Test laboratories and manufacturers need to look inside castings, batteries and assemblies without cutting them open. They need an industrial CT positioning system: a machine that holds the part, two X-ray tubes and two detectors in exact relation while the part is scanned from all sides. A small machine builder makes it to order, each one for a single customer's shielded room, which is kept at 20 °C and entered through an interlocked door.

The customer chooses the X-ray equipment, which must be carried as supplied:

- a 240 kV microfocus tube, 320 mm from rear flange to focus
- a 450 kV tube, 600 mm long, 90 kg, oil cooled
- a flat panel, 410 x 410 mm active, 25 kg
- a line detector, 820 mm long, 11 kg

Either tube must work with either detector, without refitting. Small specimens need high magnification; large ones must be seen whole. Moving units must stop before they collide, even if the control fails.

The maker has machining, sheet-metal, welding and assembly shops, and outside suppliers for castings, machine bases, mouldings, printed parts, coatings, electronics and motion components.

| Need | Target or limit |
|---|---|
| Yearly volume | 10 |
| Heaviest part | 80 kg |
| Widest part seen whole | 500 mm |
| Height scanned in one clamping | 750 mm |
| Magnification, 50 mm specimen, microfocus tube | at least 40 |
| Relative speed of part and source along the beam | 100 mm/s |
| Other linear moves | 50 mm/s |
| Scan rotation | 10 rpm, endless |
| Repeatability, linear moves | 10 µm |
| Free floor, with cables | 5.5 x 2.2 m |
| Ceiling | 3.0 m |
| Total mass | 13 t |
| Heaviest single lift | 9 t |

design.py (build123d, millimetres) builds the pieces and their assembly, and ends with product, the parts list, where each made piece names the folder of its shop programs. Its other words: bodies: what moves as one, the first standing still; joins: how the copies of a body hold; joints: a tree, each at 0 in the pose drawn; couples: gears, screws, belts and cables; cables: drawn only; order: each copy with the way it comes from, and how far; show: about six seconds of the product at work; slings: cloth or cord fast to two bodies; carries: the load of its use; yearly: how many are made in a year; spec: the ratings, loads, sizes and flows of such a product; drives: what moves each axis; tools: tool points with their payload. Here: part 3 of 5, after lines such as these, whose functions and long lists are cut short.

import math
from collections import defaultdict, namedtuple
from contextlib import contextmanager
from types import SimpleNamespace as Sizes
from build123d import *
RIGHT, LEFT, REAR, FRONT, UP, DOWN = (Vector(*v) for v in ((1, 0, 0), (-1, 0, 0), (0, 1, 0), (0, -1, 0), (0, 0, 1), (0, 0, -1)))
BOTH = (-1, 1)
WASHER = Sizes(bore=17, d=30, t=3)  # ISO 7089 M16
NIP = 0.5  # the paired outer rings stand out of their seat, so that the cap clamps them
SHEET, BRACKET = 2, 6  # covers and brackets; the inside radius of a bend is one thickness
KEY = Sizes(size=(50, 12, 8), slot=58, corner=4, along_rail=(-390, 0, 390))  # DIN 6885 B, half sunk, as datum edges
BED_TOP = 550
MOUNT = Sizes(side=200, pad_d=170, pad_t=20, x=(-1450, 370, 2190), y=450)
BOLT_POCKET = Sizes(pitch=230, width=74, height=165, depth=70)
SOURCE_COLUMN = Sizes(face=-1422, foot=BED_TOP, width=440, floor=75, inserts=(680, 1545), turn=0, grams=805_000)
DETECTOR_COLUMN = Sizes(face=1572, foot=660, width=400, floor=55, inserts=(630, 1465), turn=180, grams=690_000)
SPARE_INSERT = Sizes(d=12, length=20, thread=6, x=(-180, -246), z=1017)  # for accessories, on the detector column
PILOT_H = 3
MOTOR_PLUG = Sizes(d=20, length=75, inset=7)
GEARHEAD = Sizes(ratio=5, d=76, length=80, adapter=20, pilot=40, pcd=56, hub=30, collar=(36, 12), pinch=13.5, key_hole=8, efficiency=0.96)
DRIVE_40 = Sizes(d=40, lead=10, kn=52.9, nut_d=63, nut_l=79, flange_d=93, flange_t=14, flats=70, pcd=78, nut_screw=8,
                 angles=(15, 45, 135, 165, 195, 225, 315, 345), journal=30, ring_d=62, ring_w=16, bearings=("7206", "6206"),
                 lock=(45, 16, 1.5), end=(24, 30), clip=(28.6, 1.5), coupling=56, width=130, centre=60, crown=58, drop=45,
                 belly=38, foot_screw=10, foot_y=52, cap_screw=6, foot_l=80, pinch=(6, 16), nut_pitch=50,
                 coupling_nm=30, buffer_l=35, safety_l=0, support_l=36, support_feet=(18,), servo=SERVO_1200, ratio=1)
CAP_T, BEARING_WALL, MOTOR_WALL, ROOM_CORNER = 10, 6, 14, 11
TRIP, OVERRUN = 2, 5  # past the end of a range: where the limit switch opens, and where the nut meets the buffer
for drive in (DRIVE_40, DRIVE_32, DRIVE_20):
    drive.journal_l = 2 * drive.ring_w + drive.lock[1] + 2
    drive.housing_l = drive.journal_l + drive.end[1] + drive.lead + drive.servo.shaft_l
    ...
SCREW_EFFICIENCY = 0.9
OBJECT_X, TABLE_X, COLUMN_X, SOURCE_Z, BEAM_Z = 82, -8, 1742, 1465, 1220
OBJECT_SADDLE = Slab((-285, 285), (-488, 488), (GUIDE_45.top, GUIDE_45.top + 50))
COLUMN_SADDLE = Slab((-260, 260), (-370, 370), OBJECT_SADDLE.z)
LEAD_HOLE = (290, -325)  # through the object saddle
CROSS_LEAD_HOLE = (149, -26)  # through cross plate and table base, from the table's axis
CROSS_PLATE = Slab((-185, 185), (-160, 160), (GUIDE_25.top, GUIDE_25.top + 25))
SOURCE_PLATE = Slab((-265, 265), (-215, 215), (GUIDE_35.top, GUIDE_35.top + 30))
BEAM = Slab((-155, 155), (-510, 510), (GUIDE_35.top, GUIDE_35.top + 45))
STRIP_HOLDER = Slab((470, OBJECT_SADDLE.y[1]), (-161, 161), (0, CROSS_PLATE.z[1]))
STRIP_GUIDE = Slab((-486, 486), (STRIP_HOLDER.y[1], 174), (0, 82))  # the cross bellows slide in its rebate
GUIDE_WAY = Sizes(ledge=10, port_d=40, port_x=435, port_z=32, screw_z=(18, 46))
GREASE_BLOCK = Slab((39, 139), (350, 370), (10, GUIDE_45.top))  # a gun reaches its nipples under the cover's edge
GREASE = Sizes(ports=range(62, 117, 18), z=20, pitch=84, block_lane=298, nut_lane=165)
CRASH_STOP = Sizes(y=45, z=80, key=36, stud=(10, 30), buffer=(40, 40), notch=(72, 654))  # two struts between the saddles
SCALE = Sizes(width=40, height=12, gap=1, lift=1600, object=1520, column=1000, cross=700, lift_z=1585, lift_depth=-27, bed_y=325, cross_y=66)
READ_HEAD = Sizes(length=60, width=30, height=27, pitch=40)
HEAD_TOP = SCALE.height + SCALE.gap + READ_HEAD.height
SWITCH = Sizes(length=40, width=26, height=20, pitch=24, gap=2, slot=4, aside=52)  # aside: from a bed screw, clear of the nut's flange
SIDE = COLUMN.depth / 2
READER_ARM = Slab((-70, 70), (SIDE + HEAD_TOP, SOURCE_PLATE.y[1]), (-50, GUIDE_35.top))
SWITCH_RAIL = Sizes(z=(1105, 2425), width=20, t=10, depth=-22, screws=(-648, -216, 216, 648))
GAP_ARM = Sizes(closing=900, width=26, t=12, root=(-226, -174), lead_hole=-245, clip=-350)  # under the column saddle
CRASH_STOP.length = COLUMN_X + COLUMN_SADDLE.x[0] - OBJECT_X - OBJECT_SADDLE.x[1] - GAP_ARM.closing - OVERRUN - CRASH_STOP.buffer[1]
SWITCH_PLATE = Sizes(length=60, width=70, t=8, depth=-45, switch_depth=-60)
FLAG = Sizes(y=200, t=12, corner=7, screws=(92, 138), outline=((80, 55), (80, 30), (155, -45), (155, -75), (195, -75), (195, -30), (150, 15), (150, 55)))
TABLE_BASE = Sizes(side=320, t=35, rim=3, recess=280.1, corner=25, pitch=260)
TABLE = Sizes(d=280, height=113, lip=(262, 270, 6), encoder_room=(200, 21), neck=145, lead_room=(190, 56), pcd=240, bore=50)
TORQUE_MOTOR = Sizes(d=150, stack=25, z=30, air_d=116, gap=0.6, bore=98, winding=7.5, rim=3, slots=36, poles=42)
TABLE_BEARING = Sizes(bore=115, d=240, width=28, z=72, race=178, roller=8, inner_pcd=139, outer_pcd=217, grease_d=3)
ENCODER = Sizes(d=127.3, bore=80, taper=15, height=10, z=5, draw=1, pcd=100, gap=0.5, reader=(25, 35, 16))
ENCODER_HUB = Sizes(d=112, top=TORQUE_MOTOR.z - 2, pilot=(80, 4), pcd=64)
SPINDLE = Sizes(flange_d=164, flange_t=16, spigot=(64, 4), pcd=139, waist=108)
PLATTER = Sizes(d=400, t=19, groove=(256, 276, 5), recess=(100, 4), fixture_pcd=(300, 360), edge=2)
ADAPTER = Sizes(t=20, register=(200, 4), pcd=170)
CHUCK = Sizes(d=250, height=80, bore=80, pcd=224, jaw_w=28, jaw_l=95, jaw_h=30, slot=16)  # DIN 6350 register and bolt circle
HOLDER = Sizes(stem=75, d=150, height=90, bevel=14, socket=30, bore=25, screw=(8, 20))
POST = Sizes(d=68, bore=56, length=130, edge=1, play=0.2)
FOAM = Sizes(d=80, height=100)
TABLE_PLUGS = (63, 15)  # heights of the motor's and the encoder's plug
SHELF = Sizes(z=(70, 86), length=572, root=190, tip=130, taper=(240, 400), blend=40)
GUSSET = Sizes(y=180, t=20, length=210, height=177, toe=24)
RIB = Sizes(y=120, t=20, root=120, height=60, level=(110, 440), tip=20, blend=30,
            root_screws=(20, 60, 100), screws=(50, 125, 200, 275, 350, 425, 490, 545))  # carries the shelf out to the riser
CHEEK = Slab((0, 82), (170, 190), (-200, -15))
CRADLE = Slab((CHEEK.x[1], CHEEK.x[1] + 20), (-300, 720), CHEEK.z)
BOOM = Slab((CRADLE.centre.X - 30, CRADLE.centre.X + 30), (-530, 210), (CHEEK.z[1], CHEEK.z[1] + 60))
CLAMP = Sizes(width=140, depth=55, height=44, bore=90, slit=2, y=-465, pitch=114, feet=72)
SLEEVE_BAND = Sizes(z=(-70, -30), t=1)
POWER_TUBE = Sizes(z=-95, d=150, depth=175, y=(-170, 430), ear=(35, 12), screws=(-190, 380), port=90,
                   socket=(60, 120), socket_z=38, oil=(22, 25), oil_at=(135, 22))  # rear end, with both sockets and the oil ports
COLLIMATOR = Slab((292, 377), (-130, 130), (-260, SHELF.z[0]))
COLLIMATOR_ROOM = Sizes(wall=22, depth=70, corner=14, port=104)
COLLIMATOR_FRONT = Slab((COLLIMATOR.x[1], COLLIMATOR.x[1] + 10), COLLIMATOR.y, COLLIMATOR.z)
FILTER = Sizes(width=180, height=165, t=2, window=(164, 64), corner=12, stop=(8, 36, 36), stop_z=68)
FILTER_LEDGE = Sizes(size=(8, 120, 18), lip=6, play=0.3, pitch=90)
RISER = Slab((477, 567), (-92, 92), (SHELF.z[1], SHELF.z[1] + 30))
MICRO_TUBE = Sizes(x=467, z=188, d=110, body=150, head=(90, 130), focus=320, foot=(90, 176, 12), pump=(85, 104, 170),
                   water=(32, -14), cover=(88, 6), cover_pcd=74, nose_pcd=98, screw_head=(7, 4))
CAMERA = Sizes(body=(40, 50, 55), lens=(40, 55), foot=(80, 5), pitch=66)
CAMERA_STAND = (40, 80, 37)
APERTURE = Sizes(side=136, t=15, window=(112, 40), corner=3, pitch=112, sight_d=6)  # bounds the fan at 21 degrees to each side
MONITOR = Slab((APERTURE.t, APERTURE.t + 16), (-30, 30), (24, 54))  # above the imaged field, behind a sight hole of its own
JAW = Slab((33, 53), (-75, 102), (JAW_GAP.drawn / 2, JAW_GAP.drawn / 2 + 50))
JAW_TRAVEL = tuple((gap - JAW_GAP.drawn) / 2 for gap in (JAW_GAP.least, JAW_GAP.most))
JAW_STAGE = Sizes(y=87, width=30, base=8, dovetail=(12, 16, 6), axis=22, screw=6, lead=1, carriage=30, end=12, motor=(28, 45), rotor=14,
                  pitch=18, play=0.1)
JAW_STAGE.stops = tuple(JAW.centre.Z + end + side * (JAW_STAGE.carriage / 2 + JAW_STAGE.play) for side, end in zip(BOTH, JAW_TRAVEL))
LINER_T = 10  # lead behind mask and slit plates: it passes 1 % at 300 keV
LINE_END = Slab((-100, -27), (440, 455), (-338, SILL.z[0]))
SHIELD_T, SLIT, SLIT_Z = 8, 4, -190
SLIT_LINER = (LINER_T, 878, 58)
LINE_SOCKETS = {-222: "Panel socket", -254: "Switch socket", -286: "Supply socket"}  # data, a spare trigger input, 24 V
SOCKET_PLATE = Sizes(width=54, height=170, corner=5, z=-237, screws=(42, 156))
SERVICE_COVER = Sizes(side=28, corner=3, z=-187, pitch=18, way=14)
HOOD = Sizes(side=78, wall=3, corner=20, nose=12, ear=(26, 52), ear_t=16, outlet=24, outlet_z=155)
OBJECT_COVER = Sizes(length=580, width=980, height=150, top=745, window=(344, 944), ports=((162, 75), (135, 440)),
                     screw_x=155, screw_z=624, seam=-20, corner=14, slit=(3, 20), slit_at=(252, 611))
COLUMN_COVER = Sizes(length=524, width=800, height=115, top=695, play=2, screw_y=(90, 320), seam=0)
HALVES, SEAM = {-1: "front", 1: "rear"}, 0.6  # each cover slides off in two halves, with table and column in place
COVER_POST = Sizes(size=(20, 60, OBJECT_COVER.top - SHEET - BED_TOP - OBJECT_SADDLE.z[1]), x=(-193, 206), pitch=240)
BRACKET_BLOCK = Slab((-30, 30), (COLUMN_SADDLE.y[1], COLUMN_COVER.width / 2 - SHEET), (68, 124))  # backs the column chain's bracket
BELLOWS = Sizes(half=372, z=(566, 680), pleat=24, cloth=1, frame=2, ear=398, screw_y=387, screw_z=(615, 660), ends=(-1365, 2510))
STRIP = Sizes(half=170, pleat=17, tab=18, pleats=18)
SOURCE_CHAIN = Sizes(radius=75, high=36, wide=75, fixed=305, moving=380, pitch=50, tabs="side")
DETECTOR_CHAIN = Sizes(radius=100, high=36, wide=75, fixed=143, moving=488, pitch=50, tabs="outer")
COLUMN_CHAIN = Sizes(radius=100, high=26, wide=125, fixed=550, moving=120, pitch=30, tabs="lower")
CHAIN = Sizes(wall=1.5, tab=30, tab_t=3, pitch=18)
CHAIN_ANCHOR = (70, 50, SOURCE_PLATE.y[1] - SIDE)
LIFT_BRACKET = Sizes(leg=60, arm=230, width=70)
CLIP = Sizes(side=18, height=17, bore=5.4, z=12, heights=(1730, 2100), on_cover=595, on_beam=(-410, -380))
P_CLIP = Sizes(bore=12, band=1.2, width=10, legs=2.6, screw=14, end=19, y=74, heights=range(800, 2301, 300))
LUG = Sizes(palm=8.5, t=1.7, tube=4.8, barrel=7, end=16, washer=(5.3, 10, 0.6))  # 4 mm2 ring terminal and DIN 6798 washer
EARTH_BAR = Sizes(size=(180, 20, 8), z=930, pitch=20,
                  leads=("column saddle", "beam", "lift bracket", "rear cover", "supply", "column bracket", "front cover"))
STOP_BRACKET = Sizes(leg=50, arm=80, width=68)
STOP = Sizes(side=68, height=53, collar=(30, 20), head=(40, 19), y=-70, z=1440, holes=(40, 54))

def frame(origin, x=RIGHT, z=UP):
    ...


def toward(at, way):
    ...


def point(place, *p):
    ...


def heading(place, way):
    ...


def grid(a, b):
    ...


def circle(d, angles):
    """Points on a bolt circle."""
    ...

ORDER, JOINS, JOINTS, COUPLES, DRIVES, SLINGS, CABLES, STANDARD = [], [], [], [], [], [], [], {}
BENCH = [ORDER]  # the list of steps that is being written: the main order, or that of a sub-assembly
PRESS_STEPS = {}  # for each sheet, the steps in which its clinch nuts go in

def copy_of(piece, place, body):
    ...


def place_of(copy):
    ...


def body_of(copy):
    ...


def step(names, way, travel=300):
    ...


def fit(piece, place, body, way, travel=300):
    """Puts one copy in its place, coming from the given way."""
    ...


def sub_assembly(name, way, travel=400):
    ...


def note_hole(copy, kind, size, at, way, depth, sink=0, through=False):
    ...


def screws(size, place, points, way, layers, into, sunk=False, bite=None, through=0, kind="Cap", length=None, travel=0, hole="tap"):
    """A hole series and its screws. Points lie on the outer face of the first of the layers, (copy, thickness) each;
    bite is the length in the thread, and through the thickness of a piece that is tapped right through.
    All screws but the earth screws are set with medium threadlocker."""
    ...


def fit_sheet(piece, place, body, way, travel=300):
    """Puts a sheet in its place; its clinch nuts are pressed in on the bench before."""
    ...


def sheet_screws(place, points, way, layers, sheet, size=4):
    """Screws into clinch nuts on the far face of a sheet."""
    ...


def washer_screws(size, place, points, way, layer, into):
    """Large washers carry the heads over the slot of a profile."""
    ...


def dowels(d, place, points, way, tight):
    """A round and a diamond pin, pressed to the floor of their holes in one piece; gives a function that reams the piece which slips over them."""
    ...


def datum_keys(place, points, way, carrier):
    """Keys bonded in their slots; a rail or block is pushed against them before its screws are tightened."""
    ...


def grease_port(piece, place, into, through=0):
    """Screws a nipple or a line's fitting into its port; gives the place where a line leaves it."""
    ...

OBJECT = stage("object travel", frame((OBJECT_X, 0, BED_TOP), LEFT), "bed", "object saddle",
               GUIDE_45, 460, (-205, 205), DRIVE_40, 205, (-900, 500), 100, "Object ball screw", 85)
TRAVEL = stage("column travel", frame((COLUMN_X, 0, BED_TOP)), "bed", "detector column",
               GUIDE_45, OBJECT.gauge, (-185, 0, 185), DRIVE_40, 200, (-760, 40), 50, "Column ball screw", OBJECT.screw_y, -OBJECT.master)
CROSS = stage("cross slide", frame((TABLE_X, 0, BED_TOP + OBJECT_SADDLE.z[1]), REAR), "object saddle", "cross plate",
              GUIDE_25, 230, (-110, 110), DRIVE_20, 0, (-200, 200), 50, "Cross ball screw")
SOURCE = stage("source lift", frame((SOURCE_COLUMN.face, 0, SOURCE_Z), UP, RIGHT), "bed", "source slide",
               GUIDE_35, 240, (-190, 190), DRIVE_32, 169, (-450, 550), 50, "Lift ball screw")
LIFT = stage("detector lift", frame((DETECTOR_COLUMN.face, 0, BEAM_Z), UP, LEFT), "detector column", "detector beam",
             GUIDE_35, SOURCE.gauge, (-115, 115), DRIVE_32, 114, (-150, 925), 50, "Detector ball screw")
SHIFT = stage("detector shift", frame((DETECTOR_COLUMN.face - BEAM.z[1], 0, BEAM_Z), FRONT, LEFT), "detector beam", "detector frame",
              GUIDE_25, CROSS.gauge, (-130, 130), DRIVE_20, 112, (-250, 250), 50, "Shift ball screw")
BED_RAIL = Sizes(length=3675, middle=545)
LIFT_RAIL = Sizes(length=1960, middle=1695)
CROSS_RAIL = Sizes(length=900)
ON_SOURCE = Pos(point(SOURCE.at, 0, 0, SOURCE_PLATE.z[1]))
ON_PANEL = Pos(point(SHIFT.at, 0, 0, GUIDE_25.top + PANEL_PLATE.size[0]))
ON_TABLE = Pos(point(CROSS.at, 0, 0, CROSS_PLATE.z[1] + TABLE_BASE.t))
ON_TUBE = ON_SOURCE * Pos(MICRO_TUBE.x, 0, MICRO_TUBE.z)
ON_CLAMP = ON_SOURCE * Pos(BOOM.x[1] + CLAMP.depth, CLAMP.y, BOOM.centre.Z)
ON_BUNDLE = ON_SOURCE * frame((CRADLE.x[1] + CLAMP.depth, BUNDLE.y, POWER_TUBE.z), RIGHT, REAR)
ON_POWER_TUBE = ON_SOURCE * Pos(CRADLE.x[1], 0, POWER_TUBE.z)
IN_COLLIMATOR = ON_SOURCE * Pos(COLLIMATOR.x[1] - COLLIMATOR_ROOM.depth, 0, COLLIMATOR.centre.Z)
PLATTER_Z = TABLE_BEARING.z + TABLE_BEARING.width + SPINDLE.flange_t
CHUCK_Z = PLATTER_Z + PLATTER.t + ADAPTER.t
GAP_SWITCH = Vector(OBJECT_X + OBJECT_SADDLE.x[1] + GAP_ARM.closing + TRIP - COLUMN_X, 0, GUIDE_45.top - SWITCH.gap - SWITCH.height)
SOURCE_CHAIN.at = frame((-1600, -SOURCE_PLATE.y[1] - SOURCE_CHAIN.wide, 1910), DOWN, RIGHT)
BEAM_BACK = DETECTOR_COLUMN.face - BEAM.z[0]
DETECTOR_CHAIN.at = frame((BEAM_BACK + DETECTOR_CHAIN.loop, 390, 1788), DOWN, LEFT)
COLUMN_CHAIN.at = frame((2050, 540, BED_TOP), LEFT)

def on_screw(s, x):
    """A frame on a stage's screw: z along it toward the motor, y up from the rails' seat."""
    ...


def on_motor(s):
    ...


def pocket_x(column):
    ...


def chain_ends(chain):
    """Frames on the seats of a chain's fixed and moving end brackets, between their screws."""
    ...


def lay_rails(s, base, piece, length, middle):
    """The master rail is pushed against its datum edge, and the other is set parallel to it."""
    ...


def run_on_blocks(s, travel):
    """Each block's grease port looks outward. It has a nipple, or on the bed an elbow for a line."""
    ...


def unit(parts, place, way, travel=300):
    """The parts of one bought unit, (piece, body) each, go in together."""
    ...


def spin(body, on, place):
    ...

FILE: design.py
def fit_screw_drive(s, base):
    drive, n, turning, out, back = s.drive, s.drive.d, f"{s.name} screw", s.along, -s.along
    fixed, at_nut, at_support = on_screw(s, s.shoulder), on_screw(s, s.nut_x + drive.nut_l / 2), on_screw(s, s.support)
    floating = fixed * Pos(0, 0, -s.thread_l - drive.ring_w)
    ream = dowels(6, fixed, [(side * drive.foot_y, -drive.centre, drive.housing_l / 2 - 4) for side in BOTH], REAR, base)
    ream_support = dowels(6, at_support, [(side * drive.foot_y / 2, -drive.centre, -drive.support_l / 2) for side in BOTH], REAR, base)
    with sub_assembly(f"{s.name} drive", s.up):
        screw, nut = step([copy_of(s.screw, fixed, turning), copy_of(f"Ball nut {n}", at_nut, s.moves)], s.up)
        s.nut_housing = fit(f"Nut housing {n}", at_nut, s.moves, back, s.thread_l + 200)
        screws(drive.nut_screw, at_nut, [(*p, drive.flange_t) for p in circle(drive.pcd, drive.angles)], UP, [(nut, drive.flange_t)], s.nut_housing)
        greaser, angle = ("Grease fitting", 0) if drive is DRIVE_40 else ("Angled nipple", drive.angles[1] / 2)
        s.nut_line = grease_port(greaser, at_nut * Rot(0, 0, angle) * frame((drive.flange_d / 2, 0, drive.flange_t / 2), UP, RIGHT), nut)
        buffer = fit(f"Buffer {n}", fixed * Pos(0, 0, -CAP_T - drive.buffer_l), s.on, out)
        cap = fit(f"Bearing cap {n}", fixed, s.on, out)
        inner, _ = unit([(f"Paired bearing inner {n}", turning), (f"Paired bearing outer {n}", s.on)], fixed, out)
        housing = fit(f"Drive housing {n}", fixed, s.on, out)
        screws(drive.cap_screw, fixed, [(*p, -CAP_T) for p in grid(drive.cap_pitch, drive.cap_pitch)], DOWN, [(cap, CAP_T + NIP)], housing, bite=2 * drive.cap_screw - 0.4)
        fit(f"Lock nut {n}", fixed * Pos(0, 0, 2 * drive.ring_w), turning, out)
        far_buffer = fit(f"Buffer {n}", at_support, s.on, back)
        support = fit(f"End support {n}", at_support, s.on, back)
        far_inner, _ = unit([(f"End bearing inner {n}", turning), (f"End bearing outer {n}", s.on)], floating, back)
        fit(f"Circlip {n}", floating * Pos(0, 0, -drive.clip[1]), turning, back)
        JOINS.extend([[inner, screw, "press"], [far_inner, screw, "press"], [buffer, cap, "glue"], [far_buffer, support, "glue"]])
        coupling, (size, length) = fit(f"Coupling {n}", fixed * Pos(0, 0, drive.journal_l + 4), turning, out), drive.pinch
        hubs = [(0.36 * drive.coupling, drive.coupling / 2, z) for z in (drive.hub_l / 2 - 1, drive.coupling_l - drive.hub_l / 2 + 1)]
        screws(size, place_of(coupling), hubs, REAR, [(coupling, drive.coupling / 2)], coupling, sunk=True, bite=length / 2, length=length, travel=80)
        JOINS.append([coupling, screw, "clamp"])
        JOINTS.append({"name": s.name, "type": "slide", "on": s.on, "moves": s.moves, "at": point(s.at, 0, 0, s.guide.top), "axis": out, "range": s.travel})
        spin(turning, s.on, fixed)
        COUPLES.append({"follows": turning, "drive": s.name, "ratio": -360 / drive.lead, "between": [screw, nut], "unit": True})
        fit_servo(s, housing, coupling, turning)
    ream(housing)
    ream_support(support)
    feet = [(side * drive.foot_y, drive.crown, z) for side in BOTH for z in (16, drive.housing_l - 4.5 * drive.servo.screw)]
    screws(drive.foot_screw, fixed, feet, REAR, [(housing, drive.centre + drive.crown)], base, sunk=True, length=drive.foot_l)
    crown = drive.ring_d / 2 + 9
    screws(drive.foot_screw, at_support, [(side * drive.foot_y, crown, -z) for side in BOTH for z in drive.support_feet], REAR,
           [(support, drive.centre + crown)], base, sunk=True, length=drive.foot_l)


def fit_servo(s, carrier, hub, turning):
    drive, servo, out = s.drive, s.drive.servo, s.along
    corners = [(*p, servo.flange) for p in circle(servo.pcd, range(45, 360, 90))]
    force = 2000 * math.pi * servo.torque * SCREW_EFFICIENCY / drive.lead
    if drive.ratio > 1:
        at, fast = on_screw(s, s.shoulder + drive.housing_l), f"{s.name} motor"
        gear, output, sun = unit([("Gearhead case", s.on), ("Gearhead carrier", turning), ("Gearhead sun", fast)], at, out)
        screws(servo.screw, at, corners, UP, [(gear, servo.flange)], carrier)
        carrier = fit("Motor adapter", at * Pos(0, 0, GEARHEAD.length), s.on, out)
        floor = GEARHEAD.adapter - PILOT_H - 1
        screws(5, place_of(carrier), [(*p, floor) for p in circle(GEARHEAD.pcd, range(0, 360, 90))], UP, [(carrier, floor)], gear, sunk=True)
        collar_r = GEARHEAD.collar[0] / 2
        screws(4, place_of(carrier), [(GEARHEAD.pinch, collar_r, GEARHEAD.adapter / 2)], REAR, [(sun, collar_r)], sun, sunk=True, bite=6, length=10, travel=80)
        JOINS.append([hub, output, "clamp"])
        spin(fast, s.on, at)
        COUPLES.append({"follows": fast, "drive": turning, "ratio": drive.ratio, "between": [sun, output], "unit": True})
        hub, turning, force = sun, fast, force * drive.ratio * GEARHEAD.efficiency
    case, rotor = unit([(f"Servo case {servo.watts}", s.on), (f"Servo rotor {servo.watts}", turning)], on_motor(s), out, servo.shaft_l + 5)
    screws(servo.screw, on_motor(s), corners, UP, [(case, servo.flange)], carrier)
    if drive.ratio > 1:
        s.plug = fit("Motor plug", on_motor(s) * toward((servo.plug - MOTOR_PLUG.inset, 0, 0.75 * servo.length + 4), DOWN), s.on, -out, 20)
    JOINS.append([hub, rotor, "clamp"])
    DRIVES.append({"joint": s.name, "by": [case, rotor], "rated": int(force), "peak": int(2.5 * force), "speed": s.speed, "brake": drive.ratio > 1})


def fit_scale(s, base, which, place, head_x):
    """A scale lying on the plane of place."""
    length = getattr(SCALE, which)
    scale = fit(f"Scale {which}", place * Pos(0, 0, SCALE.height / 2), s.on, heading(place, UP))
    spots = [(k * (length - 40) / 6, 0, SCALE.height) for k in (-3, -1, 1, 3)]
    screws(4, place, spots, UP, [(scale, SCALE.height)], base, sunk=True)
    s.head_at = place * Pos(head_x, 0, 0)


def dress_carriage(s, carriage, layers):
    """On the bench a carriage gets the two keys that bear on its master blocks, and its read head."""
    y, top = s.master * (s.gauge - s.guide.block_w - KEY.size[1]) / 2, HEAD_TOP + sum(t for _, t in layers)
    datum_keys(s.at, [(x, y, s.guide.top) for x in (s.blocks[0], s.blocks[-1])], DOWN, carriage)
    head = fit("Read head", s.head_at * Pos(0, 0, HEAD_TOP - READ_HEAD.height / 2), s.moves, heading(s.head_at, DOWN), 60)
    screws(4, s.head_at, [(side * READ_HEAD.pitch / 2, 0, top) for side in BOTH], UP, layers, head, sunk=True)


def fit_switch(place, base, through=0, piece="Limit switch"):
    switch = fit(piece, place * Pos(0, 0, SWITCH.height / 2), body_of(base), heading(place, UP))
    screws(4, place, [(side * SWITCH.pitch / 2, 0, SWITCH.height) for side in BOTH], UP, [(switch, SWITCH.height)], base, sunk=True, through=through)
    return place


def bolt_carriage(s, carriage, thickness):
    guide, drive, top = s.guide, s.drive, s.guide.top + thickness
    for runner in s.runners:
        screws(guide.thread, place_of(runner), [(*p, top) for p in grid(*guide.holes)], UP, [(carriage, thickness)], runner, sunk=True, bite=guide.deep, travel=150)
    spots = [(s.nut_x + x, s.screw_y + y, top) for x, y in grid(drive.nut_pitch, 2 * drive.foot_y)]
    screws(drive.foot_screw, s.at, spots, UP, [(carriage, thickness)], s.nut_housing, sunk=True)


def fit_grease_blocks(s, saddle):
    """One on each side, with a nipple and a line for each guide block there; the nut is fed from its own side."""
    s.grease_feeds, (first, middle, nut, last), (_, thickness, height) = {}, GREASE.ports, GREASE_BLOCK.size
    for side, at in zip(BOTH, (GREASE_BLOCK.opposite * Rot(0, 0, 180), GREASE_BLOCK.at)):
        manifold = fit("Grease block", s.at * at, s.moves, DOWN)
        screws(5, place_of(manifold), [(k * GREASE.pitch / 2, 0, -height / 2) for k in BOTH], DOWN, [(manifold, height)], saddle, sunk=True)
        for user, x in [*zip(s.blocks[:-1], (first, middle)), (s.blocks[-1], last), *[("nut", nut)] * (side > 0)]:
            inner, outer = (s.at * toward((x, side * y, GREASE.z), REAR * side * k) for y, k in zip(GREASE_BLOCK.y, BOTH))
            grease_port("Grease nipple", outer, manifold, thickness)
            fit("Grease fitting", inner, s.moves, heading(inner, UP), 10)
            s.grease_feeds[user, side] = x


def fit_bed_stage(s, bed, piece, slab, scale, head_x):
    reach, middle, gap = s.drive.nut_l / 2 + TRIP, sum(s.travel) / 2, s.guide.top - HEAD_TOP
    s.switches = [fit_switch(s.at * Pos(s.nut_x + end + side * reach, s.screw_y - SWITCH.aside, s.floor), bed) for side, end in zip(BOTH, s.travel)]
    run_on_blocks(s, 2000)
    fit_screw_drive(s, bed)
    fit_scale(s, bed, scale, s.at * Pos(head_x + middle, SCALE.bed_y), -middle)
    with sub_assembly(f"{piece.lower()} with fittings", UP):
        saddle = fit(piece, s.at * slab.at, s.moves, UP)
        spacer = fit("Head spacer", s.head_at * Pos(0, 0, HEAD_TOP + gap / 2), s.moves, DOWN)
        dress_carriage(s, saddle, [(saddle, slab.size[2]), (spacer, gap)])
        fit_grease_blocks(s, saddle)
    bolt_carriage(s, saddle, slab.size[2])
    return saddle


def fit_cross_stage(s, base):
    datum_keys(s.at, [(x, s.master * (s.gauge + s.guide.width + KEY.size[1]) / 2, 0) for x in KEY.along_rail], UP, base)
    lay_rails(s, base, "Cross rail", CROSS_RAIL.length, 0)
    run_on_blocks(s, CROSS_RAIL.length)
    fit_screw_drive(s, base)
    fit_scale(s, base, "cross", s.at * Pos(0, SCALE.cross_y), 0)
    reach, y = s.blocks[1] + s.travel[1] + s.guide.steel_l / 2 + TRIP, (s.gauge - s.guide.block_w - SWITCH.width) / 2 - SWITCH.gap
    s.switches = [fit_switch(s.at * Pos(side * reach, -y), base) for side in BOTH]


@contextmanager
def stand_column(piece, column, base):
    """A column gets its lift while it lies on its back, and is stood up once the brake holds the carriage."""
    at, body = Pos(column.face, 0, column.foot) * Rot(0, 0, column.turn), body_of(base)
    y, length = SIDE - BOLT_POCKET.depth / 2, column.floor + 25
    ream = dowels(12, at, [(-column.width / 2, side * y, 0) for side in BOTH], UP, base)
    with sub_assembly(f"{piece.lower()} with its lift", UP):
        yield (stone := fit(piece, at, body, UP))
    ream(stone)
    for side in BOTH:
        out, seats = heading(at, REAR * side), [at * Pos(x, side * y, column.floor) for x in pocket_x(column)]
        for seat_at in seats:
            note_hole(stone, "clear", 16, seat_at.position, DOWN, column.floor, through=True)
            note_hole(base, "tap", 16, point(seat_at, 0, 0, -column.floor), DOWN, 28)
        washers = [copy_of("Foot washer", p, body) for p in seats]
        bolts = [copy_of(f"Foot bolt M16x{length}", p * Pos(0, 0, WASHER.t), body) for p in seats]
        step(washers, out, BOLT_POCKET.depth + 30)
        BENCH[-1].append({"put": bolts, "path": [[0, 0, length + 2], list(out * 300)]})
        for z in column.inserts:
            JOINS.append([fit("Lifting insert", at * toward((-column.width / 2, side * SIDE, z), REAR * side), body, out), stone, "glue"])
    return stone

def fit_lift(s, stone):
    """Rails and drive on the column's face, the scale on one side and the limit switches on the other."""
    z = s.at.position.Z
    lay_rails(s, stone, "Lift rail", LIFT_RAIL.length, LIFT_RAIL.middle - z)
    for height in P_CLIP.heights:
        clip = fit("Cable clip", s.at * frame((height - z, P_CLIP.y, 0), REAR), s.on, s.up)
        screws(4, place_of(clip), [(P_CLIP.screw, 0, P_CLIP.legs)], UP, [(clip, P_CLIP.legs)], stone, kind="Button")
    run_on_blocks(s, LIFT_RAIL.length)
    fit_screw_drive(s, stone)
    fit_scale(s, stone, "lift", s.at * frame((SCALE.lift_z - z, SIDE, SCALE.lift_depth), RIGHT, REAR), z - SCALE.lift_z)
    side, middle = s.at * frame((0, -SIDE, 0), RIGHT, FRONT), sum(SWITCH_RAIL.z) / 2 - z
    out, top = heading(side, UP), SWITCH_RAIL.t + SWITCH_PLATE.t
    rail = fit("Switch rail", side * Pos(middle, SWITCH_RAIL.depth, SWITCH_RAIL.t / 2), s.on, out)
    screws(4, side, [(middle + x, SWITCH_RAIL.depth, SWITCH_RAIL.t) for x in SWITCH_RAIL.screws], UP, [(rail, SWITCH_RAIL.t)], stone, sunk=True)
    clips = step([copy_of("Lead clip", side * Pos(height - z, SWITCH_RAIL.depth, SWITCH_RAIL.t), s.on) for height in CLIP.heights], out)
    JOINS.extend([clip, rail, "glue"] for clip in clips)
    s.switches = []
    for x in (FLAG.outline[3][0] + s.travel[0] - TRIP, FLAG.outline[4][0] + s.travel[1] + TRIP):
        holder = fit("Switch plate", side * Pos(x, SWITCH_PLATE.depth, top - SWITCH_PLATE.t / 2), s.on, out)
        screws(4, side, [(x + k * 18, SWITCH_RAIL.depth, top) for k in BOTH], UP, [(holder, SWITCH_PLATE.t)], rail, through=SWITCH_RAIL.t)
        s.switches.append(fit_switch(side * Pos(x, SWITCH_PLATE.switch_depth, top), holder, SWITCH_PLATE.t))


def fit_lift_arms(s, carriage, slab):
    """The read head's arm and the switch flag stand on the back of a lift's carriage."""
    layers, top = [(carriage, slab.size[2])], slab.z[1]
    s.arm = fit("Reader arm", s.at * READER_ARM.at, s.moves, -s.up)
    screws(6, s.at, [(x, READER_ARM.centre.Y, top) for x in (READER_ARM.x[0] + 10, READER_ARM.x[1] - 10)], UP, layers, s.arm, sunk=True)
    flag = fit("Switch flag", s.at * frame((0, -FLAG.y, 0), RIGHT, FRONT), s.moves, -s.up)
    screws(5, s.at, [(x, -FLAG.y - FLAG.t / 2, top) for x in FLAG.screws], UP, layers, flag, sunk=True)
    dress_carriage(s, carriage, [(s.arm, READER_ARM.size[1])])


def fit_stop(stone, column, side):
    """An emergency stop on the column's outer face, turned to the front."""
    body, back = body_of(stone), column.face + side * column.width
    at = frame((back, STOP.y, STOP.z), RIGHT * side, FRONT)
    with sub_assembly(f"{body} stop", RIGHT * side):
        bracket = fit("Stop bracket", at, body, UP)
        box = fit("Stop box", at * Pos(STOP_BRACKET.arm - STOP.side / 2, 0, 0), body, FRONT)
        screws(4, place_of(box), [(*p, -BRACKET) for p in grid(*STOP.holes)[::3]], DOWN, [(bracket, BRACKET)], box, bite=10, kind="Button")
        fit("Stop button", place_of(box) * Pos(0, 0, STOP.height), body, FRONT)
    screws(5, at, [(BRACKET, k * 12, 14 - STOP_BRACKET.leg) for k in BOTH], RIGHT, [(bracket, BRACKET)], stone)


def fit_chain(piece, chain, fixed, moving, through=(0, 0)):
    chain.on, chain.moves, chain.filled = body_of(fixed), body_of(moving), 2 * CHAIN.wall
    links = fit(piece, chain.at, chain.on, heading(chain.at, LEFT if chain.tabs == "lower" else FRONT))
    for end, holder, t in zip(chain_ends(chain), (fixed, moving), through):
        spots = [(0, k * CHAIN.pitch / 2, CHAIN.tab_t) for k in BOTH]
        if holder in PRESS_STEPS:
            sheet_screws(chain.at * end, spots, UP, [(links, CHAIN.tab_t)], holder)
        else:
            screws(4, chain.at * end, spots, UP, [(links, CHAIN.tab_t)], holder, bite=5 if t else 7, through=t, kind="Button")
    SLINGS.append([links, chain.on, chain.moves])


def chain_end(chain, which=1):
    return (chain.at * chain_ends(chain)[which]).position


def fit_chain_anchor(chain, stone):
    length, _, height = CHAIN_ANCHOR
    at = chain.at * frame((chain.fixed + length / 2, chain.wide + height / 2, chain.high / 2), RIGHT, FRONT)
    anchor = fit("Chain anchor", at, body_of(stone), heading(at, UP))
    screws(6, at, [(length / 2 - 14, k * 13, height / 2) for k in BOTH], UP, [(anchor, height)], stone, sunk=True)
    return anchor


def fit_camera(foot, base):
    body, height = body_of(base), CAMERA_STAND[2]
    stand, at = fit("Camera stand", foot * Pos(0, 0, height / 2), body, UP), foot * Pos(0, 0, height)
    lens_at = at * toward((CAMERA.body[0] / 2, 0, CAMERA.foot[1] + CAMERA.body[2] / 2), RIGHT)
    camera, _ = step([copy_of("Camera body", at, body), copy_of("Camera lens", lens_at, body)], UP)
    screws(4, at, [(0, k * CAMERA.pitch / 2, CAMERA.foot[1]) for k in BOTH], UP, [(camera, CAMERA.foot[1]), (stand, height)], base, bite=8)


def build_bed():
    mounts = step([copy_of("Levelling mount", Pos(x, side * MOUNT.y, 0) * Rot(0, 0, 90 + 90 * side), "bed") for x in MOUNT.x for side in BOTH], UP)
    bed = fit("Granite bed", Pos(0, 0, BED_TOP), "bed", UP)
    JOINS.extend([bed, mount, "rests"] for mount in mounts)
    lay_rails(TRAVEL, bed, "Bed rail", BED_RAIL.length, BED_RAIL.middle - COLUMN_X)
    return bed


def build_object_slide(bed):
    saddle = fit_bed_stage(OBJECT, bed, "Object saddle", OBJECT_SADDLE, "object", -100)
    fit_cross_stage(CROSS, saddle)
    with sub_assembly("cross plate with fittings", UP):
        cross = fit("Cross plate", CROSS.at * CROSS_PLATE.at, CROSS.moves, UP)
        dress_carriage(CROSS, cross, [(cross, CROSS_PLATE.size[2])])
    bolt_carriage(CROSS, cross, CROSS_PLATE.size[2])
    fit_cross_bellows(saddle, cross)
    note_hole(saddle, "clear", 16, Vector(*LEAD_HOLE, BED_TOP + OBJECT_SADDLE.z[1]), DOWN, OBJECT_SADDLE.size[2], through=True)
    note_hole(cross, "clear", 10, point(ON_TABLE, *CROSS_LEAD_HOLE, -TABLE_BASE.t), DOWN, CROSS_PLATE.size[2], through=True)
    fit_cover_posts(saddle)
    for name, y in (("saddle", 0), ("to object bracket", -25)):
        fit_earth_lug(name, frame((LEAD_HOLE[0], OBJECT_COVER.ports[1][1] + y, BED_TOP + OBJECT_SADDLE.z[1]), LEFT), saddle)
    return saddle, cross


def fit_cross_bellows(saddle, cross):
    ends, top = [CROSS.at * Rot(0, 0, turn) for turn in (0, 180)], CROSS_PLATE.z[1]
    holders = [fit("Strip holder", end * STRIP_HOLDER.at, CROSS.on, UP) for end in ends]
    for end, holder in zip(ends, holders):
        screws(6, end, [(STRIP_HOLDER.centre.X, k * 100, top) for k in BOTH], UP, [(holder, top)], saddle, sunk=True, length=50)
    for end, pair in zip(ends, (holders[::-1], holders)):
        guide = fit("Strip guide", end * STRIP_GUIDE.at, CROSS.on, UP)
        for side, holder in zip(BOTH, pair):
            spots = [(side * STRIP_HOLDER.centre.X, STRIP_GUIDE.y[1], z) for z in GUIDE_WAY.screw_z]
            screws(5, end, spots, REAR, [(guide, STRIP_GUIDE.size[1])], holder, sunk=True)
    for end, holder in zip(ends, holders):
        strip = fit("Folding bellows cross", end * Pos(CROSS_PLATE.x[1], 0, top), CROSS.on, UP)
        for x, under in ((CROSS_PLATE.x[1] - STRIP.tab / 2, cross), (STRIP_HOLDER.centre.X, holder)):
            screws(4, end, [(x, y, top + BELLOWS.frame) for y in (-145, 0, 145)], UP, [(strip, BELLOWS.frame)], under, bite=8, kind="Button")
        SLINGS.append([strip, CROSS.on, CROSS.moves])


def fit_cover_posts(saddle):
    c, height = OBJECT_COVER, COVER_POST.size[2]
    for row in (0, *BOTH):
        for x in COVER_POST.x:
            post = fit("Cover post", Pos(x, c.seam + row * COVER_POST.pitch, c.top - SHEET - height / 2), CROSS.on, UP)
            screws(6, place_of(post), [(0, 0, height / 2)], UP, [(post, height)], saddle, sunk=True, length=60)


def fit_object_cover(saddle):
    c, height, halves = OBJECT_COVER, COVER_POST.size[2], {}
    for side, half in HALVES.items():
        halves[side] = cover = fit_sheet(f"Object cover {half}", Pos(OBJECT_X, 0, c.top), CROSS.on, REAR * side, c.width)
        for k in BOTH:  # the washers bite through the coat, and earth the cover to the saddle
            washer = fit("Serrated lock washer", toward((OBJECT_X + k * c.screw_x, side * c.width / 2, c.screw_z), REAR * side), CROSS.on, REAR * side, 20)
            screws(5, place_of(washer), [(0, 0, LUG.washer[2])], UP, [(washer, LUG.washer[2]), (cover, SHEET)], saddle, kind="Button")
        for post in ("Cover post-1", "Cover post-2"):
            screws(4, place_of(post), [(0, side * 20, height / 2 + SHEET)], UP, [(cover, SHEET)], post, bite=8, kind="Button")
    step([copy_of("Grommet", place_of(halves[1]) * Pos(*p), CROSS.on) for p in c.ports], UP)
    return halves


def fit_table_encoder(hub, housing):
    """The ring is trued on its taper, and the gaps are set with a shim, while the housing is open. Two opposite heads cancel what run-out is left."""
    at, (depth, _, height) = ON_TABLE, ENCODER.reader
    ring = fit("Encoder ring", at, body_of(hub), DOWN)
    screws(3, at, [(*p, ENCODER.z) for p in circle(ENCODER.pcd, range(30, 360, 60))], DOWN, [(ring, ENCODER.height + ENCODER.draw)], hub)
    for turn in (0, 180):
        place = at * Rot(0, 0, turn) * Pos(ENCODER.d / 2 + ENCODER.gap + depth / 2, 0, TABLE.encoder_room[1] - height / 2)
        reader = fit("Encoder reader", place, body_of(housing), DOWN)
        screws(3, place, [(4.5, k * 14, -height / 2) for k in BOTH], DOWN, [(reader, height)], housing, bite=9)


def build_table(cross):
    at, fixed, turning, b, m = ON_TABLE, CROSS.moves, "table", TABLE_BEARING, TORQUE_MOTOR
    ream = dowels(8, at, [(k * TABLE_BASE.pitch / 2, 0, -TABLE_BASE.t) for k in BOTH], UP, cross)
    with sub_assembly("rotary table", UP):
        housing = fit("Table housing", at, fixed, UP)
        stator = copy_of("Table stator", at * Pos(0, 0, m.z), fixed)
        windings = [copy_of("Table winding", at * p, fixed) for p in (Pos(0, 0, m.z + m.stack), Pos(0, 0, m.z) * Rot(180, 0, 0))]
        step([stator, *windings], UP)
        with sub_assembly("spindle", UP):  # the bearing's outer ring enters its seat before the magnets reach the stator
            spindle = fit("Table spindle", at, turning, UP)
            outer, inner = unit([("Table bearing outer", fixed), ("Table bearing inner", turning)], at * Pos(0, 0, b.z), DOWN)
            screws(8, at, [(*p, PLATTER_Z) for p in circle(b.inner_pcd, range(0, 360, 30))], UP, [(spindle, SPINDLE.flange_t)], inner, sunk=True, bite=13)
            rotor, hub = fit("Table rotor", at * Pos(0, 0, m.z), turning, DOWN), fit("Encoder hub", at, turning, DOWN)
            spots = [(*p, ENCODER.z) for p in circle(ENCODER_HUB.pcd, range(0, 360, 60))]
            screws(5, at, spots, DOWN, [(hub, ENCODER_HUB.top - ENCODER_HUB.pilot[1] + NIP - ENCODER.z)], spindle, sunk=True, bite=7)
        screws(8, at, [(*p, b.z + b.width) for p in circle(b.outer_pcd, range(15, 360, 30))], UP, [(outer, b.width)], housing, sunk=True)
        fit_table_encoder(hub, housing)
        grease_port("Grease nipple", at * toward((0, TABLE.d / 2, b.z + b.width / 2), REAR), housing, (TABLE.d - b.d) / 2 + 1)
        base = fit("Table base", at, fixed, DOWN)
        screws(8, at, [(*p, -TABLE_BASE.t) for p in circle(TABLE.pcd, range(15, 360, 60))], DOWN, [(base, TABLE_BASE.t)], housing, sunk=True)
        for piece, z in zip(("Elbow plug", "Encoder plug"), TABLE_PLUGS):
            fit(piece, at * frame((0, -TABLE.d / 2, z), RIGHT, FRONT), fixed, FRONT)
    ream(base)
    note_hole(base, "clear", 10, point(at, *CROSS_LEAD_HOLE, TABLE_BASE.rim), DOWN, TABLE_BASE.t + TABLE_BASE.rim, through=True)
    screws(10, at, [(*p, TABLE_BASE.rim) for p in grid(TABLE_BASE.pitch + 20, TABLE_BASE.pitch - 40)], UP, [(base, TABLE_BASE.t + TABLE_BASE.rim)], cross,
           sunk=True, through=CROSS_PLATE.size[2])
    JOINS.append([stator, housing, "glue"])
    JOINTS.append({"name": "rotation", "type": "hinge", "on": fixed, "moves": turning, "at": point(at, 0, 0, b.z + b.width / 2), "axis": UP})
    DRIVES.append({"joint": "rotation", "by": [stator, rotor], "rated": 9, "peak": 12, "speed": 60, "brake": False})  # the drive limits the peak
    platter = fit("Platter", at * Pos(0, 0, PLATTER_Z), turning, UP)
    screws(8, place_of(platter), [(*p, PLATTER.t) for p in circle(SPINDLE.pcd, range(15, 360, 60))], UP, [(platter, PLATTER.t)], spindle,
           sunk=True, bite=11, through=SPINDLE.flange_t)
    for d in PLATTER.fixture_pcd:  # for fixtures in place of the chuck
        for p in circle(d, range(0, 360, 45)):
            note_hole(platter, "tap", 8, point(place_of(platter), *p, PLATTER.t), DOWN, PLATTER.t, through=True)
    adapter = fit("Chuck adapter", at * Pos(0, 0, CHUCK_Z - ADAPTER.t), turning, UP)
    thick = ADAPTER.t + ADAPTER.register[1]
    screws(8, place_of(adapter), [(*p, thick) for p in circle(ADAPTER.pcd, range(30, 360, 60))], UP, [(adapter, thick)], platter, sunk=True, through=PLATTER.t)
    face = at * Pos(0, 0, CHUCK_Z + CHUCK.height)
    jaws = [copy_of("Chuck jaw", face * Rot(0, 0, turn) * Pos(HOLDER.stem / 2, 0, 0), turning) for turn in range(0, 360, 120)]
    chuck = step([copy_of("Chuck body", at * Pos(0, 0, CHUCK_Z), turning), *jaws], UP)[0]
    screws(12, face, circle(CHUCK.pcd, range(60, 360, 120)), UP, [(chuck, CHUCK.height)], adapter, sunk=True, bite=16, through=ADAPTER.t)
    holder = fit("Sample holder", face, turning, UP)
    post = fit("Sample post", face * Pos(0, 0, HOLDER.height - HOLDER.socket), turning, UP)
    size, length = HOLDER.screw
    STANDARD[grub := f"Set screw M{size}x{length}"] = f"ISO4026 M{size}x{length}"
    fit(grub, place_of(post) * toward((0, (POST.d - POST.play) / 2 + length, HOLDER.socket / 2), REAR), turning, REAR)
    foam = fit("Foam block", place_of(post) * Pos(0, 0, POST.length), turning, UP)
    sample = fit("Sample", place_of(foam) * Pos(0, 0, FOAM.height), turning, UP)
    # The holder's shoulder rests on the jaws, and the chuck's self-locking scroll clamps them on its stem; the jaws are drawn as set
    JOINS.extend([*([holder, jaw, "rests"] for jaw in jaws), [foam, post, "rests"], [sample, foam, "rests"]])
    return base


def fit_source_slide():
    at, body, back, shelf_t = ON_SOURCE, SOURCE.moves, -SOURCE_PLATE.size[2], SHELF.z[1] - SHELF.z[0]
    with sub_assembly("source slide", RIGHT):
        slide = fit("Source plate", SOURCE.at * SOURCE_PLATE.at, body, UP)
        shelf = fit("Tube shelf", at * Pos(0, 0, SHELF.z[0]), body, RIGHT)
        screws(6, at, [(back, y, sum(SHELF.z) / 2) for y in (-120, -40, 40, 120)], LEFT, [(slide, -back)], shelf, sunk=True)
        for piece, lane, heights, stations in (("Shelf gusset", GUSSET.y, (35, 85, 135), (50, 115, 180)), ("Shelf rib", RIB.y, RIB.root_screws, RIB.screws)):
            for y in (-lane, lane):
                web = fit(piece, at * frame((0, y, SHELF.z[1]), RIGHT, FRONT), body, UP)
                screws(8, at, [(back, y, SHELF.z[1] + z) for z in heights], LEFT, [(slide, -back)], web, sunk=True)
                screws(8, at, [(x, y, SHELF.z[0]) for x in stations], DOWN, [(shelf, shelf_t)], web, sunk=True, bite=13)
        cheeks = [fit("Cradle cheek", at * p, body, RIGHT) for p in (CHEEK.at, CHEEK.opposite)]
        for cheek in cheeks:
            screws(8, at, [(back, place_of(cheek).position.Y, CHEEK.centre.Z + z) for z in (-70, 0, 70)], LEFT, [(slide, -back)], cheek, sunk=True)
        fit_lift_arms(SOURCE, slide, SOURCE_PLATE)
    bolt_carriage(SOURCE, slide, -back)
    return shelf, cheeks


def fit_power_tube(cradle):
    at, body, t = ON_POWER_TUBE, SOURCE.moves, POWER_TUBE
    sockets = [copy_of("Tube socket", at * toward((CLAMP.depth, t.y[1], side * t.socket_z), REAR), body) for side in BOTH]
    tube = step([copy_of("Power tube", at, body), *sockets], RIGHT)[0]
    front, rear = ([(x, y, side * (t.d / 2 - 12)) for side in BOTH] for x, y in zip((t.ear[1], -CRADLE.size[0]), t.screws))
    screws(8, at, front, RIGHT, [(tube, t.ear[1])], cradle, through=CRADLE.size[0], travel=2 * t.depth)
    screws(10, at, rear, LEFT, [(cradle, CRADLE.size[0])], tube)


def close_clamp(at, half, piece):
    sleeve, cap = fit(piece, at, SOURCE.moves, RIGHT), fit("Clamp cap", at, SOURCE.moves, RIGHT)
    screws(8, at, [(CLAMP.depth, k * CLAMP.pitch / 2, 0) for k in BOTH], RIGHT, [(cap, CLAMP.depth + CLAMP.slit / 2)], half, sunk=True, length=50)
    JOINS.extend([[half, sleeve, "clamp"], [cap, sleeve, "clamp"]])
    return sleeve


def fit_strain_reliefs(boom, cradle):
    half = fit("Clamp base", ON_CLAMP * Rot(0, 0, 180), SOURCE.moves, RIGHT)
    washer_screws(6, ON_CLAMP, [(-CLAMP.depth - BOOM.size[0], k * CLAMP.feet / 2, 0) for k in BOTH], LEFT, (boom, BOOM.size[0]), half)
    sleeve = close_clamp(ON_CLAMP, half, "Harness sleeve")
    JOINS.append([fit("Sleeve band", ON_CLAMP * Pos(0, 0, SLEEVE_BAND.z[0]), SOURCE.moves, DOWN, 60), sleeve, "clamp"])
    half = fit("Clamp base", ON_BUNDLE * Rot(0, 0, 180), SOURCE.moves, RIGHT)
    spots = [(-CLAMP.depth - CRADLE.size[0], k * CLAMP.feet / 2, 0) for k in BOTH]
    screws(6, ON_BUNDLE, spots, LEFT, [(cradle, CRADLE.size[0])], half, sunk=True, bite=17)
    close_clamp(ON_BUNDLE, half, "Bundle sleeve")


def build_source(bed):
    at, body = ON_SOURCE, SOURCE.moves
    with stand_column("Source column", SOURCE_COLUMN, bed) as stone:
        fit_lift(SOURCE, stone)
        shelf, cheeks = fit_source_slide()
    with sub_assembly("cradle", RIGHT):
        cradle = fit("Tube cradle", at * CRADLE.at, body, UP)
        boom = fit("Cable boom", at * BOOM.at, body, UP)
        washer_screws(8, at, [(CRADLE.centre.X, y, BOOM.z[1]) for y in (-270, -50, 150)], UP, (boom, BOOM.size[2]), cradle)
    for cheek in cheeks:
        spots = [(CRADLE.x[1], place_of(cheek).position.Y, CHEEK.centre.Z + z) for z in (-75, -15, 45)]
        screws(8, at, spots, RIGHT, [(cradle, CRADLE.size[0])], cheek, sunk=True)
    fit_power_tube(cradle)
    build_collimator(shelf)
    riser = fit("Tube riser", at * RISER.at, body, UP)
    screws(8, place_of(riser), [(*p, RISER.size[2] / 2) for p in grid(56, 90)], UP, [(riser, RISER.size[2])], shelf, sunk=True, through=SHELF.z[1] - SHELF.z[0])
    inside = [copy_of(piece, ON_TUBE * toward((x, 0, 0), RIGHT), body) for piece, x in (("Tube cathode", 0), ("Focusing coil", MICRO_TUBE.body + 10))]
    pump = copy_of("Turbo pump", ON_TUBE * Pos(MICRO_TUBE.pump[1], 0, 0), body)
    micro = step([copy_of("Microfocus tube", ON_TUBE, body), copy_of("Plug boot", ON_TUBE, body), pump, *inside], UP)[0]
    foot_t = MICRO_TUBE.foot[2]
    screws(8, place_of(riser), [(*p, RISER.size[2] / 2 + foot_t) for p in grid(60, 154)], UP, [(micro, foot_t)], riser)
    fit_camera(ON_TUBE * Pos(MICRO_TUBE.body + MICRO_TUBE.head[0] - 25, 0, MICRO_TUBE.head[1] / 2), micro)
    fit_strain_reliefs(boom, cradle)
    fit_chain("Cable drag chain source", SOURCE_CHAIN, fit_chain_anchor(SOURCE_CHAIN, stone), SOURCE.arm)
    fit_stop(stone, SOURCE_COLUMN, -1)


def fit_jaws(case, floor_t):
    """A self-locking screw with a left and a right thread opens both jaws about the beam's axis."""
    s, body, at, jaws = JAW_STAGE, SOURCE.moves, IN_COLLIMATOR * Pos(0, JAW_STAGE.y, 0), ("lower jaw", "upper jaw")
    carriages = [copy_of("Jaw carriage", at * Pos(0, 0, side * JAW.centre.Z), name) for side, name in zip(BOTH, jaws)]
    guide, screw, *_ = step([copy_of("Jaw stage", at, body), copy_of("Jaw screw", at, "jaw screw"), *carriages], RIGHT)
    spots = [(JAW.x[0] - 1, *p) for p in grid(s.pitch, 2 * round(s.stops[1]) + s.end)]
    screws(4, at, spots, RIGHT, [(guide, JAW.x[0] - 1)], case, sunk=True, through=floor_t)
    for side, name, carriage in zip(BOTH, jaws, carriages):
        jaw = fit("Collimator jaw", IN_COLLIMATOR * Pos(JAW.centre.X, JAW.centre.Y, side * JAW.centre.Z), name, RIGHT)
        screws(4, place_of(carriage), [(JAW.x[1], *p) for p in grid(s.pitch, s.pitch)], RIGHT, [(jaw, JAW.size[0])], carriage, sunk=True)
        JOINTS.append({"name": name, "type": "slide", "on": body, "moves": name, "at": point(place_of(carriage), s.base, 0, 0), "axis": UP * side, "range": JAW_TRAVEL})
    spin("jaw screw", body, at * Pos(s.axis, 0, 0))
    COUPLES.append({"follows": "jaw screw", "drive": "upper jaw", "ratio": -360 / s.lead, "between": [screw, carriages[1]], "unit": True})
    COUPLES.append({"follows": "lower jaw", "drive": "jaw screw", "ratio": -s.lead / 360, "between": [carriages[0], screw], "unit": True})
    DRIVES.append({"joint": "upper jaw", "by": [guide, screw], "rated": 100, "peak": 150, "speed": 5, "brake": False})


def fit_filter(front):
    at, front_t = ON_SOURCE * Pos(COLLIMATOR_FRONT.x[1], 0, COLLIMATOR.centre.Z), COLLIMATOR_FRONT.size[0]
    depth, _, height = FILTER_LEDGE.size
    ledge = fit("Filter ledge", at * Pos(depth / 2, 0, FILTER_LEDGE.lip - (FILTER.height + height) / 2), SOURCE.moves, RIGHT)
    screws(4, place_of(ledge), [(depth / 2, k * FILTER_LEDGE.pitch / 2, -FILTER_LEDGE.lip / 2) for k in BOTH], RIGHT, [(ledge, depth)], front, through=front_t)
    for side in BOTH:
        stop = fit("Filter stop", at * Pos(FILTER.stop[0] / 2, -(FILTER.width + FILTER.stop[1] + 1) / 2, side * FILTER.stop_z), SOURCE.moves, RIGHT)
        screws(4, place_of(stop), [(FILTER.stop[0] / 2, k * 10, 0) for k in BOTH], RIGHT, [(stop, FILTER.stop[0])], front, through=front_t)
    foil = fit("Beam filter", at * Pos(FILTER.t / 2, 0, 0), SOURCE.moves, UP)
    screws(4, at, [(FILTER.t, *p) for p in grid(FILTER.width - 16, FILTER.height - 16)], RIGHT, [(foil, FILTER.t)], front, bite=8, through=front_t, kind="Button")


def build_collimator(shelf):
    at, body, room = ON_SOURCE * COLLIMATOR.at, SOURCE.moves, COLLIMATOR_ROOM
    (depth, width, height), front_t = COLLIMATOR.size, COLLIMATOR_FRONT.size[0]
    with sub_assembly("collimator", RIGHT):
        case, aperture = fit("Collimator case", at, body, UP), fit("Aperture plate", IN_COLLIMATOR, body, RIGHT)
        spots = [(APERTURE.t, *p) for p in grid(APERTURE.pitch, APERTURE.pitch)]
        screws(5, IN_COLLIMATOR, spots, RIGHT, [(aperture, APERTURE.t)], case, sunk=True, through=depth - room.depth)
        monitor = fit("Dose monitor", IN_COLLIMATOR * MONITOR.at, body, RIGHT)
        screws(4, place_of(monitor), [(MONITOR.size[0] / 2, k * 22, 0) for k in BOTH], RIGHT, [(monitor, MONITOR.size[0])], aperture, sunk=True, bite=5)
        fit_jaws(case, depth - room.depth)
        front = fit("Collimator front", ON_SOURCE * COLLIMATOR_FRONT.at, body, RIGHT)
        screws(4, at, [(depth / 2 + front_t, *p) for p in grid(width - room.wall, height - room.wall)], RIGHT, [(front, front_t)], case, sunk=True)
        fit_filter(front)
        fit("Collimator socket", at * toward((0, -width / 2, 0), FRONT), body, FRONT)
    spots = [(COLLIMATOR.centre.X + x, y, SHELF.z[1]) for x, y in grid(44, 170)]
    screws(8, ON_SOURCE, spots, UP, [(shelf, SHELF.z[1] - SHELF.z[0])], case, sunk=True, bite=13, through=room.wall)


def fit_column_cover(saddle):
    c, halves, x = COLUMN_COVER, {}, chain_end(COLUMN_CHAIN).X - COLUMN_X
    backing = fit("Bracket block", TRAVEL.at * Pos(x, 0, 0) * BRACKET_BLOCK.at, LIFT.on, REAR)
    spots = [(x + k * 18, BRACKET_BLOCK.y[1], COLUMN_SADDLE.centre.Z) for k in BOTH]
    screws(6, TRAVEL.at, spots, REAR, [(backing, BRACKET_BLOCK.size[1])], saddle, sunk=True)
    for side, half in HALVES.items():  # the flanges' corners are open, so they spring onto the saddle's ends
        halves[side] = cover = fit_sheet(f"Column cover {half}", Pos(COLUMN_X, 0, c.top), LIFT.on, REAR * side, c.width)
        for end in BOTH:
            spots = [(end * c.length / 2, side * y, COLUMN_SADDLE.centre.Z) for y in c.screw_y]
            screws(5, TRAVEL.at, spots, RIGHT * end, [(cover, SHEET)], saddle, kind="Button")
    clip = fit("Lead clip", frame((TRAVEL.head_at.position.X, c.width / 2, CLIP.on_cover), UP, REAR), LIFT.on, REAR)
    JOINS.append([clip, halves[1], "glue"])
    back = DETECTOR_COLUMN.face + DETECTOR_COLUMN.width
    fit_earth_lug("front cover", frame((back + 14, -30, c.top), REAR), halves[-1])
    fit_earth_lug("rear cover", frame((back - DETECTOR_COLUMN.width / 2, SIDE + 70, c.top), FRONT), halves[1])
    return halves


def fit_gap_guard(saddle):
    """The safety switch opens at 902 mm of closing and the buffers meet the object saddle at 905. They stop both axes, at full speed and
    peak thrust, in 10 mm, which is 10 mm before the lowered line detector would reach the object cover."""
    arm, (size, length) = fit("Gap arm", TRAVEL.at, LIFT.on, LEFT), CRASH_STOP.stud
    screws(6, TRAVEL.at, [(sum(GAP_ARM.root) / 2 + k * 13, 0, COLUMN_SADDLE.z[1]) for k in BOTH], UP, [(saddle, COLUMN_SADDLE.size[2])], arm, sunk=True)
    fit_switch(TRAVEL.at * Pos(GAP_SWITCH), arm, GAP_ARM.t, "Gap switch")
    note_hole(saddle, "clear", 12, point(TRAVEL.at, GAP_ARM.lead_hole, 0, COLUMN_SADDLE.z[1]), DOWN, COLUMN_SADDLE.size[2], through=True)
    JOINS.append([fit("Lead clip", TRAVEL.at * Pos(GAP_ARM.clip, 0, GAP_SWITCH.Z), LIFT.on, UP), arm, "glue"])
    STANDARD[stud := f"Set screw M{size}x{length}"] = f"ISO4026 M{size}x{length}"
    for side in BOTH:
        at = TRAVEL.at * frame((COLUMN_SADDLE.x[0], side * CRASH_STOP.y, CRASH_STOP.z), REAR, LEFT)
        fit(stud, at * Pos(0, 0, length / 2), LIFT.on, LEFT)
        strut, tip = fit("Stop strut", at, LIFT.on, LEFT), at * Pos(0, 0, CRASH_STOP.length)
        fit("Saddle buffer", tip, LIFT.on, LEFT)
        for piece, mouth, way in ((saddle, at, RIGHT), (strut, at, LEFT), (strut, tip, RIGHT)):
            note_hole(piece, "tap", size, mouth.position, way, length / 2 + 3)


def fit_earth_bar(stone):
    (length, _, t), count = EARTH_BAR.size, len(EARTH_BAR.leads)
    at = frame((DETECTOR_COLUMN.face + DETECTOR_COLUMN.width / 2, SIDE, EARTH_BAR.z), RIGHT, REAR)
    bar = fit("Earth bar", at * Pos(0, 0, t / 2), LIFT.on, REAR)
    screws(5, at, [(side * (length / 2 - 10), 0, t) for side in BOTH], UP, [(bar, t)], stone)
    for k, name in enumerate(EARTH_BAR.leads):
        fit_earth_lug(("bar", name), at * frame(((k - (count - 1) / 2) * EARTH_BAR.pitch, 0, t), REAR), bar, t)


def build_detector_column(bed):
    saddle = fit_bed_stage(TRAVEL, bed, "Column saddle", COLUMN_SADDLE, "column", -92)
    fit_gap_guard(saddle)
    fit_earth_lug("column saddle", Pos(DETECTOR_COLUMN.face - 30, 40, DETECTOR_COLUMN.foot), saddle)
    with stand_column("Detector column", DETECTOR_COLUMN, saddle) as stone:
        fit_lift(LIFT, stone)
        with sub_assembly("detector beam", LEFT):
            beam = fit("Detector beam", LIFT.at * BEAM.at, LIFT.moves, UP)
            fit_lift_arms(LIFT, beam, BEAM)
        bolt_carriage(LIFT, beam, BEAM.size[2])
        for x in SPARE_INSERT.x:
            JOINS.append([fit("Spare insert", place_of(stone) * toward((x, SIDE, SPARE_INSERT.z), FRONT), LIFT.on, FRONT), stone, "glue"])
    cover = fit_column_cover(saddle)
    fit_earth_bar(stone)
    for y in CLIP.on_beam:
        JOINS.append([fit("Lead clip", frame((BEAM_BACK - CLIP.side / 2, y, BEAM_Z + BEAM.x[1]), REAR), LIFT.moves, UP), beam, "glue"])
    fit_cross_stage(SHIFT, beam)
    hood = fit("Motor hood", on_screw(SHIFT, BEAM.y[1]), LIFT.moves, FRONT)
    screws(4, place_of(hood), [(k * HOOD.ear[1], -HOOD.ear[0], HOOD.ear_t) for k in BOTH], UP, [(hood, HOOD.ear_t)], beam)
    end = chain_end(DETECTOR_CHAIN, 0)
    bracket = fit("Lift chain bracket", frame((end.X, SIDE, end.Z), REAR, LEFT), LIFT.on, REAR)
    screws(5, place_of(bracket), [(BRACKET, k * 22, 20 - LIFT_BRACKET.leg) for k in BOTH], RIGHT, [(bracket, BRACKET)], stone)
    fit_chain("Cable drag chain detector", DETECTOR_CHAIN, bracket, beam, (BRACKET, 0))
    fit_earth_lug("lift bracket", place_of(bracket) * frame((LIFT_BRACKET.arm / 2, 0, -BRACKET), REAR, DOWN), bracket, BRACKET)
    fit_earth_lug("beam", frame((BEAM_BACK, 260, BEAM_Z - 95), REAR, RIGHT), beam)
    fit_stop(stone, DETECTOR_COLUMN, 1)
    return cover, beam

def fit_slit_plate(piece, slab, side):
    with sub_assembly(f"lined {piece.lower()}", LEFT):
        shield = fit(piece, ON_PANEL * slab.at, SHIFT.moves, UP)
        at = ON_PANEL * Pos(slab.x[1] + LINER_T / 2, 0, SLIT_Z + side * (SLIT + SLIT_LINER[2]) / 2)
        JOINS.append([fit("Slit liner", at, SHIFT.moves, RIGHT), shield, "glue"])
    return shield


def fit_line_sockets(end):
    face, body, wall = ON_PANEL * frame((LINE_END.centre.X, -LINE_END.y[1] - SHEET, 0), RIGHT, FRONT), SHIFT.moves, LINE_END.size[1]
    panel = fit("Socket plate", face * Pos(0, SOCKET_PLATE.z, -SHEET), body, FRONT)
    screws(3, place_of(panel), [(*p, SHEET) for p in grid(*SOCKET_PLATE.screws)], UP, [(panel, SHEET)], end, through=wall)
    cover = fit("Service cover", face * Pos(0, SERVICE_COVER.z, 0), body, FRONT)
    spots = [(*p, SHEET) for p in grid(SERVICE_COVER.pitch, SERVICE_COVER.pitch)]
    screws(3, place_of(cover), spots, UP, [(cover, SHEET), (panel, SHEET)], end, through=wall)
    step([copy_of(piece, face * Pos(0, z, 0), body) for z, piece in LINE_SOCKETS.items()], FRONT)
